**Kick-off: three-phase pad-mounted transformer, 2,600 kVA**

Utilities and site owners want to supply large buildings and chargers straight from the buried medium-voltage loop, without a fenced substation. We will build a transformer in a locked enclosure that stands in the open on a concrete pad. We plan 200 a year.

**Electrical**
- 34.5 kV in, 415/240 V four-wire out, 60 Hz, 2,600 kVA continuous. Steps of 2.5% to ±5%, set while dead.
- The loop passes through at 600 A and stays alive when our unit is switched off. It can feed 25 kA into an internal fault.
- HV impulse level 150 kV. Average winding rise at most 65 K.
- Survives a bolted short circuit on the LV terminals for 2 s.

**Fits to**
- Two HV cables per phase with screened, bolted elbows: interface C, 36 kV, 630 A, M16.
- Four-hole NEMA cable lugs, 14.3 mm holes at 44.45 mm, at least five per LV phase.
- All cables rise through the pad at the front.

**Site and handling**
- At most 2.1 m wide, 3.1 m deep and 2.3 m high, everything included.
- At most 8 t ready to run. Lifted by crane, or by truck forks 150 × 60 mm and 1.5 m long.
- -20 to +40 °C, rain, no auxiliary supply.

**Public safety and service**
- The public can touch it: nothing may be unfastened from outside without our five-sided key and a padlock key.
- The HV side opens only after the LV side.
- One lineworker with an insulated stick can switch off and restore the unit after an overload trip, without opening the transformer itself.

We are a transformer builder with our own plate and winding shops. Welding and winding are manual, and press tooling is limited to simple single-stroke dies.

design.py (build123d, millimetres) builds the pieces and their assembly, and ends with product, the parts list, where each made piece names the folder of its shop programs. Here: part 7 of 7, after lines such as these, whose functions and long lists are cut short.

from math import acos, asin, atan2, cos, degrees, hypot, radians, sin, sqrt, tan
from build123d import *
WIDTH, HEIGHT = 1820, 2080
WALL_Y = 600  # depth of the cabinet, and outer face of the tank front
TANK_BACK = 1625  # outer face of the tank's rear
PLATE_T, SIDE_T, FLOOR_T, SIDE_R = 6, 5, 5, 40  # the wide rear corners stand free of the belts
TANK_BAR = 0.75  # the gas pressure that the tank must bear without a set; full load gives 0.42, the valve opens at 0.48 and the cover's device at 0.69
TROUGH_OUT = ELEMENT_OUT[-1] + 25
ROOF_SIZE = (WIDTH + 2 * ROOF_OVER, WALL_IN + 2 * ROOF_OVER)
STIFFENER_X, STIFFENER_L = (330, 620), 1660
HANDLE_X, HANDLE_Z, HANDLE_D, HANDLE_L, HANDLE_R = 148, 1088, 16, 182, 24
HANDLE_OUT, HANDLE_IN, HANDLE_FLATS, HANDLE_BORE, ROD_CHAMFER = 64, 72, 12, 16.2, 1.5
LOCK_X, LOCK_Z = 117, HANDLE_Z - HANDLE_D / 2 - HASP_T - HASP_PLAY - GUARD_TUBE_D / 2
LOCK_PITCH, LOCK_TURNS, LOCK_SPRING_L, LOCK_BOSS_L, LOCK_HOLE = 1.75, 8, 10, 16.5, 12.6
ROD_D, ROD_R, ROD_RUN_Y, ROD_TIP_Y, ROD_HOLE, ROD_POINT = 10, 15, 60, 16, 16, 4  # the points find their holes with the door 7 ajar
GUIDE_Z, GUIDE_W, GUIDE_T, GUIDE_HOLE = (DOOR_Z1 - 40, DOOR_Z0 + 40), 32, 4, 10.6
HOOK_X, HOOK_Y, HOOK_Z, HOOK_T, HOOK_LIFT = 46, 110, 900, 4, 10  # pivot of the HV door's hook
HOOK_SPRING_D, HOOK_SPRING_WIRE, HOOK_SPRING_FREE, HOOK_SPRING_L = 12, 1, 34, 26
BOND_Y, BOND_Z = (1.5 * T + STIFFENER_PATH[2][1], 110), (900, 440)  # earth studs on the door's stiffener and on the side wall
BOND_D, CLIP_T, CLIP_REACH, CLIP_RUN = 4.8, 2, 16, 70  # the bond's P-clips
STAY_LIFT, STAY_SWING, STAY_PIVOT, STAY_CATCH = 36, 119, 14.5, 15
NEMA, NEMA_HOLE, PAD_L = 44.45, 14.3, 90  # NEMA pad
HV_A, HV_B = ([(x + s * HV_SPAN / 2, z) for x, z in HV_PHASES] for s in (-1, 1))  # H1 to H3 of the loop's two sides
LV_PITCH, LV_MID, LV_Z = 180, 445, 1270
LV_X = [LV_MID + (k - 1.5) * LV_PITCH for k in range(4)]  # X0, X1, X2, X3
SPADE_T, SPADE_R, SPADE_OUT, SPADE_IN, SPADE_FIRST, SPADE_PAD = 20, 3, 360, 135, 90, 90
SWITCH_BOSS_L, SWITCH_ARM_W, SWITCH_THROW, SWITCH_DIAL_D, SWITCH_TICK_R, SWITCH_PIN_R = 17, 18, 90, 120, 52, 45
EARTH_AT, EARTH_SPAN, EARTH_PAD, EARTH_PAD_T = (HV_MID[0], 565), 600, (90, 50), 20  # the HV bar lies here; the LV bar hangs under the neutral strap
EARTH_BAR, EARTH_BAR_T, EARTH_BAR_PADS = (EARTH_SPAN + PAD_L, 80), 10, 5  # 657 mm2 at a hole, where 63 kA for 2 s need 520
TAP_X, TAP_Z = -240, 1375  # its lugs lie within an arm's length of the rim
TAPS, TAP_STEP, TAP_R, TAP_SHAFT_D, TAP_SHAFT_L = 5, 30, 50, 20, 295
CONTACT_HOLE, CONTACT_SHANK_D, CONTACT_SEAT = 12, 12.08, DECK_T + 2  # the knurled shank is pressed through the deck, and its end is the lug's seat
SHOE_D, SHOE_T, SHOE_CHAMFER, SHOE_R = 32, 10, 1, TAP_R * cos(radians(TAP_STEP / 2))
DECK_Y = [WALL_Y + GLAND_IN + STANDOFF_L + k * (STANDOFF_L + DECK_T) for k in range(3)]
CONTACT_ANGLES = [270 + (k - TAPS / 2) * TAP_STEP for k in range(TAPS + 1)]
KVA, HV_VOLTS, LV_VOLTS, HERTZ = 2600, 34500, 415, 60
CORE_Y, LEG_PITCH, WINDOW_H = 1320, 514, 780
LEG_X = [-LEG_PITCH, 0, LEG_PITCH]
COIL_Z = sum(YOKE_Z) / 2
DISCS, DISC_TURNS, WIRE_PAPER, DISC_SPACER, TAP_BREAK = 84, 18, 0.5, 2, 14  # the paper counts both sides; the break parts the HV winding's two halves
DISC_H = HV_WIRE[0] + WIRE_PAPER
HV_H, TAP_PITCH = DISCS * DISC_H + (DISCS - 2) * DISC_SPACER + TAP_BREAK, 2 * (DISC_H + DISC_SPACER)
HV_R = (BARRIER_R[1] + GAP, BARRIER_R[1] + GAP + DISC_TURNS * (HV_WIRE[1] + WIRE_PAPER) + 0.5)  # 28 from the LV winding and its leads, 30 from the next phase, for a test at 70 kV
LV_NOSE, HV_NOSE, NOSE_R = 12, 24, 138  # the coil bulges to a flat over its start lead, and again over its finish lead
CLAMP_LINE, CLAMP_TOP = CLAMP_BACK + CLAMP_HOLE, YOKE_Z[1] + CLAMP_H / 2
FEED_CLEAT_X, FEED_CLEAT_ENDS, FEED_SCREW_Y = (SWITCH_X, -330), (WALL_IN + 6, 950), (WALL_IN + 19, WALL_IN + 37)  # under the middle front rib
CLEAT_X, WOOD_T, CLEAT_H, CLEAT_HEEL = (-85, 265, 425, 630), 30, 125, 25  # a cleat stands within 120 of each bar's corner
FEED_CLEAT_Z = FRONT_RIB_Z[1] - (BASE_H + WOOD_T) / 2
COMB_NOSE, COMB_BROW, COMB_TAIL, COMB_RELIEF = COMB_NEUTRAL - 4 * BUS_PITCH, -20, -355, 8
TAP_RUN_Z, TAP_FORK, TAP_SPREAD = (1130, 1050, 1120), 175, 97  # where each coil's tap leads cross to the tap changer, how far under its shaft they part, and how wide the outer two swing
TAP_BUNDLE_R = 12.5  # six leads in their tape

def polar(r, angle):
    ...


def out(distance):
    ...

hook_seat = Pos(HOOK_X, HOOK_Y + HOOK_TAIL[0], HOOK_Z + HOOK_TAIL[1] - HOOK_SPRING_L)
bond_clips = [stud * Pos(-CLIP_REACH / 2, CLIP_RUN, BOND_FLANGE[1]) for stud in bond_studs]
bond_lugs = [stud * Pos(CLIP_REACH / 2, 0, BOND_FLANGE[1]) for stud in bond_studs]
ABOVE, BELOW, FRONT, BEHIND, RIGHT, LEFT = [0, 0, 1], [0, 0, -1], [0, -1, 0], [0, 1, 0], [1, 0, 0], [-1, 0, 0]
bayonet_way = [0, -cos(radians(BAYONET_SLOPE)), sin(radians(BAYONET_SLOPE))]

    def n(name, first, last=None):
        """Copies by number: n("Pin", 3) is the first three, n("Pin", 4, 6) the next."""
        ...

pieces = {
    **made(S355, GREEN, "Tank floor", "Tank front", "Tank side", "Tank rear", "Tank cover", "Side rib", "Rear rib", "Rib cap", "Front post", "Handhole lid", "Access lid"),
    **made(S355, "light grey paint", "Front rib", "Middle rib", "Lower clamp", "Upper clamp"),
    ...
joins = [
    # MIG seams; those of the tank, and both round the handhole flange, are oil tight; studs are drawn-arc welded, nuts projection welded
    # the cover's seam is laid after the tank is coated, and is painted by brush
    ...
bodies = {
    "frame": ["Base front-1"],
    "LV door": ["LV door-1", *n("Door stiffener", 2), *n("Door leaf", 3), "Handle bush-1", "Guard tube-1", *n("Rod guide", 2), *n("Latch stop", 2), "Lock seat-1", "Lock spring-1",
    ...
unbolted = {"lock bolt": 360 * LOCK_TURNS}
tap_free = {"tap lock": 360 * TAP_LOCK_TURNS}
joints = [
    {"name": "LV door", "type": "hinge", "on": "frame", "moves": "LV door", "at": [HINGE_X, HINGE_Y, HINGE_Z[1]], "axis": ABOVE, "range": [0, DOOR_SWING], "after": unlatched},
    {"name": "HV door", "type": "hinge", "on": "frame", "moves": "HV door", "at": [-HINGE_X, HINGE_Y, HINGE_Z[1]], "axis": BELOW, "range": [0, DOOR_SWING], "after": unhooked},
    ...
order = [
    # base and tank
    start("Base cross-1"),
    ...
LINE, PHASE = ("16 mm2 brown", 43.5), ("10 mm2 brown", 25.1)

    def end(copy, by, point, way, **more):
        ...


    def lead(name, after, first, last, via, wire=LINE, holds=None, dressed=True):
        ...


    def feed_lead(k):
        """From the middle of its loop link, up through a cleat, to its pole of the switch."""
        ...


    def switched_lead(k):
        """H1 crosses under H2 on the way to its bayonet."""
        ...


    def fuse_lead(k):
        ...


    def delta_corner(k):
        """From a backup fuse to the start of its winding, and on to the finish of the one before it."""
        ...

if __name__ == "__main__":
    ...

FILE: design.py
    def tap_leads(k):
        """Neighbouring contacts go to the upper and the lower half in turn, one pair of discs further from the break each time.

        The two outer lugs point sideways, so that no lead passes another tap's nut."""
        y, nose, first = DECK_Y[2 - k] + CONTACT_SEAT, CORE_Y - HV_R[1] - HV_NOSE, 6 * (2 - k)
        pins = {str(i + 1): [TAP_X + u, y, TAP_Z + w] for i, (u, w) in enumerate(polar(TAP_R, a) for a in CONTACT_ANGLES)}
        taps = {str(i + 1): [LEG_X[k], nose, COIL_Z + (-1) ** i * ((TAP_BREAK + DISC_H) / 2 + i // 2 * TAP_PITCH)] for i in range(TAPS + 1)}
        outer = {"1": ("left", LEFT), "6": ("right", RIGHT)}
        ends = {"coil": end(f"HV winding-{k + 1}", "lead", (LEG_X[k], nose, COIL_Z), FRONT, pins=taps),
                "deck": end(f"Tap contact-{first + 3}", "ring M6", (TAP_X, y, TAP_Z - SHOE_R), BELOW, pins={pin: pins[pin] for pin in pins if pin not in outer}, row=BEHIND),
                **{name: end(f"Tap contact-{first + int(pin)}", "ring M6", pins[pin], way, row=BEHIND) for pin, (name, way) in outer.items()}}
        run_y, z = CORE_Y - CLAMP_LINE + COMB_NOSE - TAP_BUNDLE_R if k else FEED_CLEAT_ENDS[1] + TAP_BUNDLE_R, TAP_RUN_Z[k]
        holds = {f"cleat {i}": {"by": "tape", "on": f"Bus cleat-{i}", "at": [CLEAT_X[i - 1], run_y, z], "along": LEFT} for i in ((), (1,), (3, 2, 1))[k]}
        via = [[LEG_X[k], run_y, z], *[stop for tape in holds for stop in (tape, 0)]]
        if k == 0:
            x = FEED_CLEAT_X[1]
            holds["cleat"] = {"by": "tape", "on": "Feed cleat-2", "at": [x, run_y, FEED_CLEAT_Z], "along": ABOVE}
            via = [[x, run_y, FEED_CLEAT_Z - 90], "cleat", 0, [x, run_y, FEED_CLEAT_Z + 70]]
        if k == 2:
            via += [[TAP_X + 100, run_y, z], [TAP_X + 100, y, z]]
        holds["fork"] = {"at": [TAP_X, y, TAP_Z - TAP_FORK], "along": ABOVE}
        swings = [["fork", 0, [TAP_X + way[0] * TAP_SPREAD, y + 4, TAP_Z - TAP_SPREAD], [TAP_X + way[0] * TAP_SPREAD, y + 4, pins[pin][2]], name] for pin, (name, way) in outer.items()]
        runs = [["coil", 0, [LEG_X[k], run_y, COIL_Z], *via, [TAP_X, y, z], "fork"], ["fork", 0, "deck"], *swings]
        return {"name": f"H{k + 1} taps", "after": "@active part", "ends": ends, "holds": holds, "runs": [{"via": run, "dressed": True} for run in runs],
                "wires": [[f"H{k + 1} tap {pin}", f"coil.{pin}", f"{outer[pin][0]}.1" if pin in outer else f"deck.{pin}", *PHASE] for pin in pins]}

    def door_bond(k, s):
        a = end(f"Bond stud-{k}", "ring M8", bond_lugs[k - 1].position, BELOW, row=BEHIND)
        b = end(f"Bond stud-{k + 2}", "ring M8", bond_lugs[k + 1].position, ABOVE, row=[-s, 0, 0])
        holds = {name: {"by": f"Bond clip-{i}", "at": list((bond_clips[i - 1] * Pos(CLIP_REACH, 0, CLIP_T + BOND_D / 2)).position), "along": BELOW}
                 for name, i in (("door", k), ("wall", k + 2))}
        slack = [s * (STIFFENER_X[1] + 80), 2 * BOND_Y[1], sum(BOND_Z) / 2 - 50]
        return lead(f"Door bond {k}", "Bond nut-8", a, b, [61, "door", 580, slack, "wall", 61], ("6 mm2 green-yellow flex",), holds, dressed=False)

    harnesses = [*[harness(k) for harness in (feed_lead, switched_lead, fuse_lead, delta_corner, tap_leads) for k in range(3)], door_bond(1, 1), door_bond(2, -1)]

    product = {
        "name": "Three-phase pad-mounted transformer, 2600 kVA",
        "yearly": 200,
        "pieces": pieces,
        "bodies": bodies,
        "joins": joins,
        "joints": joints,
        "loops": [{"type": "slot", "between": [rod, "LV door"], "at": [HANDLE_X, ROD_TIP_Y, z], "axis": BEHIND, "along": ABOVE} for rod, z in zip(("upper rod", "lower rod"), GUIDE_Z)],
        "stops": [{"joint": "LV door", "at": 0, "between": ["LV door-1", "HV door-1"]}, {"joint": "HV door", "at": 0, "between": ["HV door-1", "Barrier-1"]},
                  *[{"joint": "handle", "at": angle, "between": ["Latch plate-1", stop]} for angle, stop in zip((0, 90), n("Latch stop", 2))],
                  {"joint": "lock bolt", "at": unbolted["lock bolt"], "between": ["Lock clip-1", "LV door-1"]},
                  *[{"joint": "HV hook", "at": angle, "between": ["Door hook-1", "Barrier-1"]} for angle in (0, HOOK_LIFT)],
                  *[{"joint": "switch", "at": angle, "between": ["Switch handle-1", pin]} for angle, pin in zip((0, SWITCH_THROW), n("Stop pin", 2))],
                  {"joint": "tap lock", "at": tap_free["tap lock"], "between": ["Tap lock clip-1", "Tap lever-1"]},
                  {"joint": "tap changer", "at": -2 * TAP_STEP, "between": ["Tap lever-1", "Stop pin-3"]},
                  {"joint": "tap changer", "at": 2 * TAP_STEP, "between": ["Tap lever-1", "Stop pin-4"]}],
        "springs": [{"copy": "Lock spring-1", "from": ["LV door", [LOCK_X, 0, LOCK_Z]], "to": ["lock bolt", [LOCK_X, -LOCK_SPRING_L, LOCK_Z]]},
                    {"copy": "Hook spring-1", "from": ["frame", list(hook_seat.position)], "to": ["HV hook", list((hook_seat * out(HOOK_SPRING_L)).position)]}],
        "followers": [{"joint": "tap detent", "between": ["Detent ball-1", "Tap dial-1"], "toward": -1}],
        "fills": [{"in": "Tank floor-1", "of": "mineral oil", "litres": 2080}, {"in": "Tank floor-1", "of": "nitrogen", "litres": 540}],
        "harnesses": harnesses,
        "order": order,
        "show": [{"move": unbolted, "seconds": 0.7}, {"move": {"handle": 90}, "seconds": 0.6}, {"move": {"LV door": 90}, "seconds": 0.9},
                 {"move": {"HV hook": HOOK_LIFT}, "seconds": 0.2}, {"move": {"HV door": 90}, "seconds": 0.9},
                 {"move": {"HV hook": 0, "LV stay.slide": STAY_LIFT, "HV stay.slide": STAY_LIFT}, "seconds": 0.2},
                 {"move": {"LV stay.turn": STAY_SWING, "HV stay.turn": -STAY_SWING}, "seconds": 0.5},
                 {"move": {"LV stay.slide": 0, "HV stay.slide": 0}, "seconds": 0.2},
                 {"move": {"switch": SWITCH_THROW}, "seconds": 0.4}, {"move": {**tap_free, "bayonet 2.turn": 90}, "seconds": 0.5},
                 {"move": {"tap changer": 2 * TAP_STEP, "bayonet 2.slide": 254}, "seconds": 1}],
        "stands": False, "mounted": ["Base front-1", "Base cross-1"],  # anchored to its pad
        "spec": {"size": [ROOF_SIZE[0], TANK_BACK + TROUGH_OUT + SIDE_T + HANDLE_OUT + HANDLE_D / 2, HEIGHT],
                 "grams": 7150000,
                 "volts": HV_VOLTS, "amps": LINE[1], "hz": HERTZ, "ka": 63, "bil_kv": 150, "watts_lost": 23000, "cooling": "ONAN",  # 63 kA is the LV fault; the losses are worked out, with eddy and stray loss
                 "loads": [{"in": "Tank floor-1", "bar": TANK_BAR}, {"on": "Lifting lug-2", "newtons": 26000, "way": ABOVE}],  # a rear lug's share of the weight
                 "mates": [["HV bushing-1", "cone C"], ["HV insert-1", "bushing well", [HV_A[0][0], WALL_Y, HV_A[0][1]], FRONT],
                           ["LV spade-2", "NEMA pad 4", [LV_X[1] + SPADE_T / 2, WALL_Y - SPADE_FIRST - 2.5 * NEMA, LV_Z], RIGHT],
                           ["Earth bar-1", "NEMA pad 2", [EARTH_AT[0], WALL_Y - EARTH_PAD_T - EARTH_BAR_T, EARTH_AT[1]], FRONT],
                           ["Backup fuse-1", "HV fuse 442"]],
                 "swap": {"pull": bayonet_way, "grip": "Bayonet holder-1", "release": "bayonet 1.turn", "live": False, "tools": True}},
    }
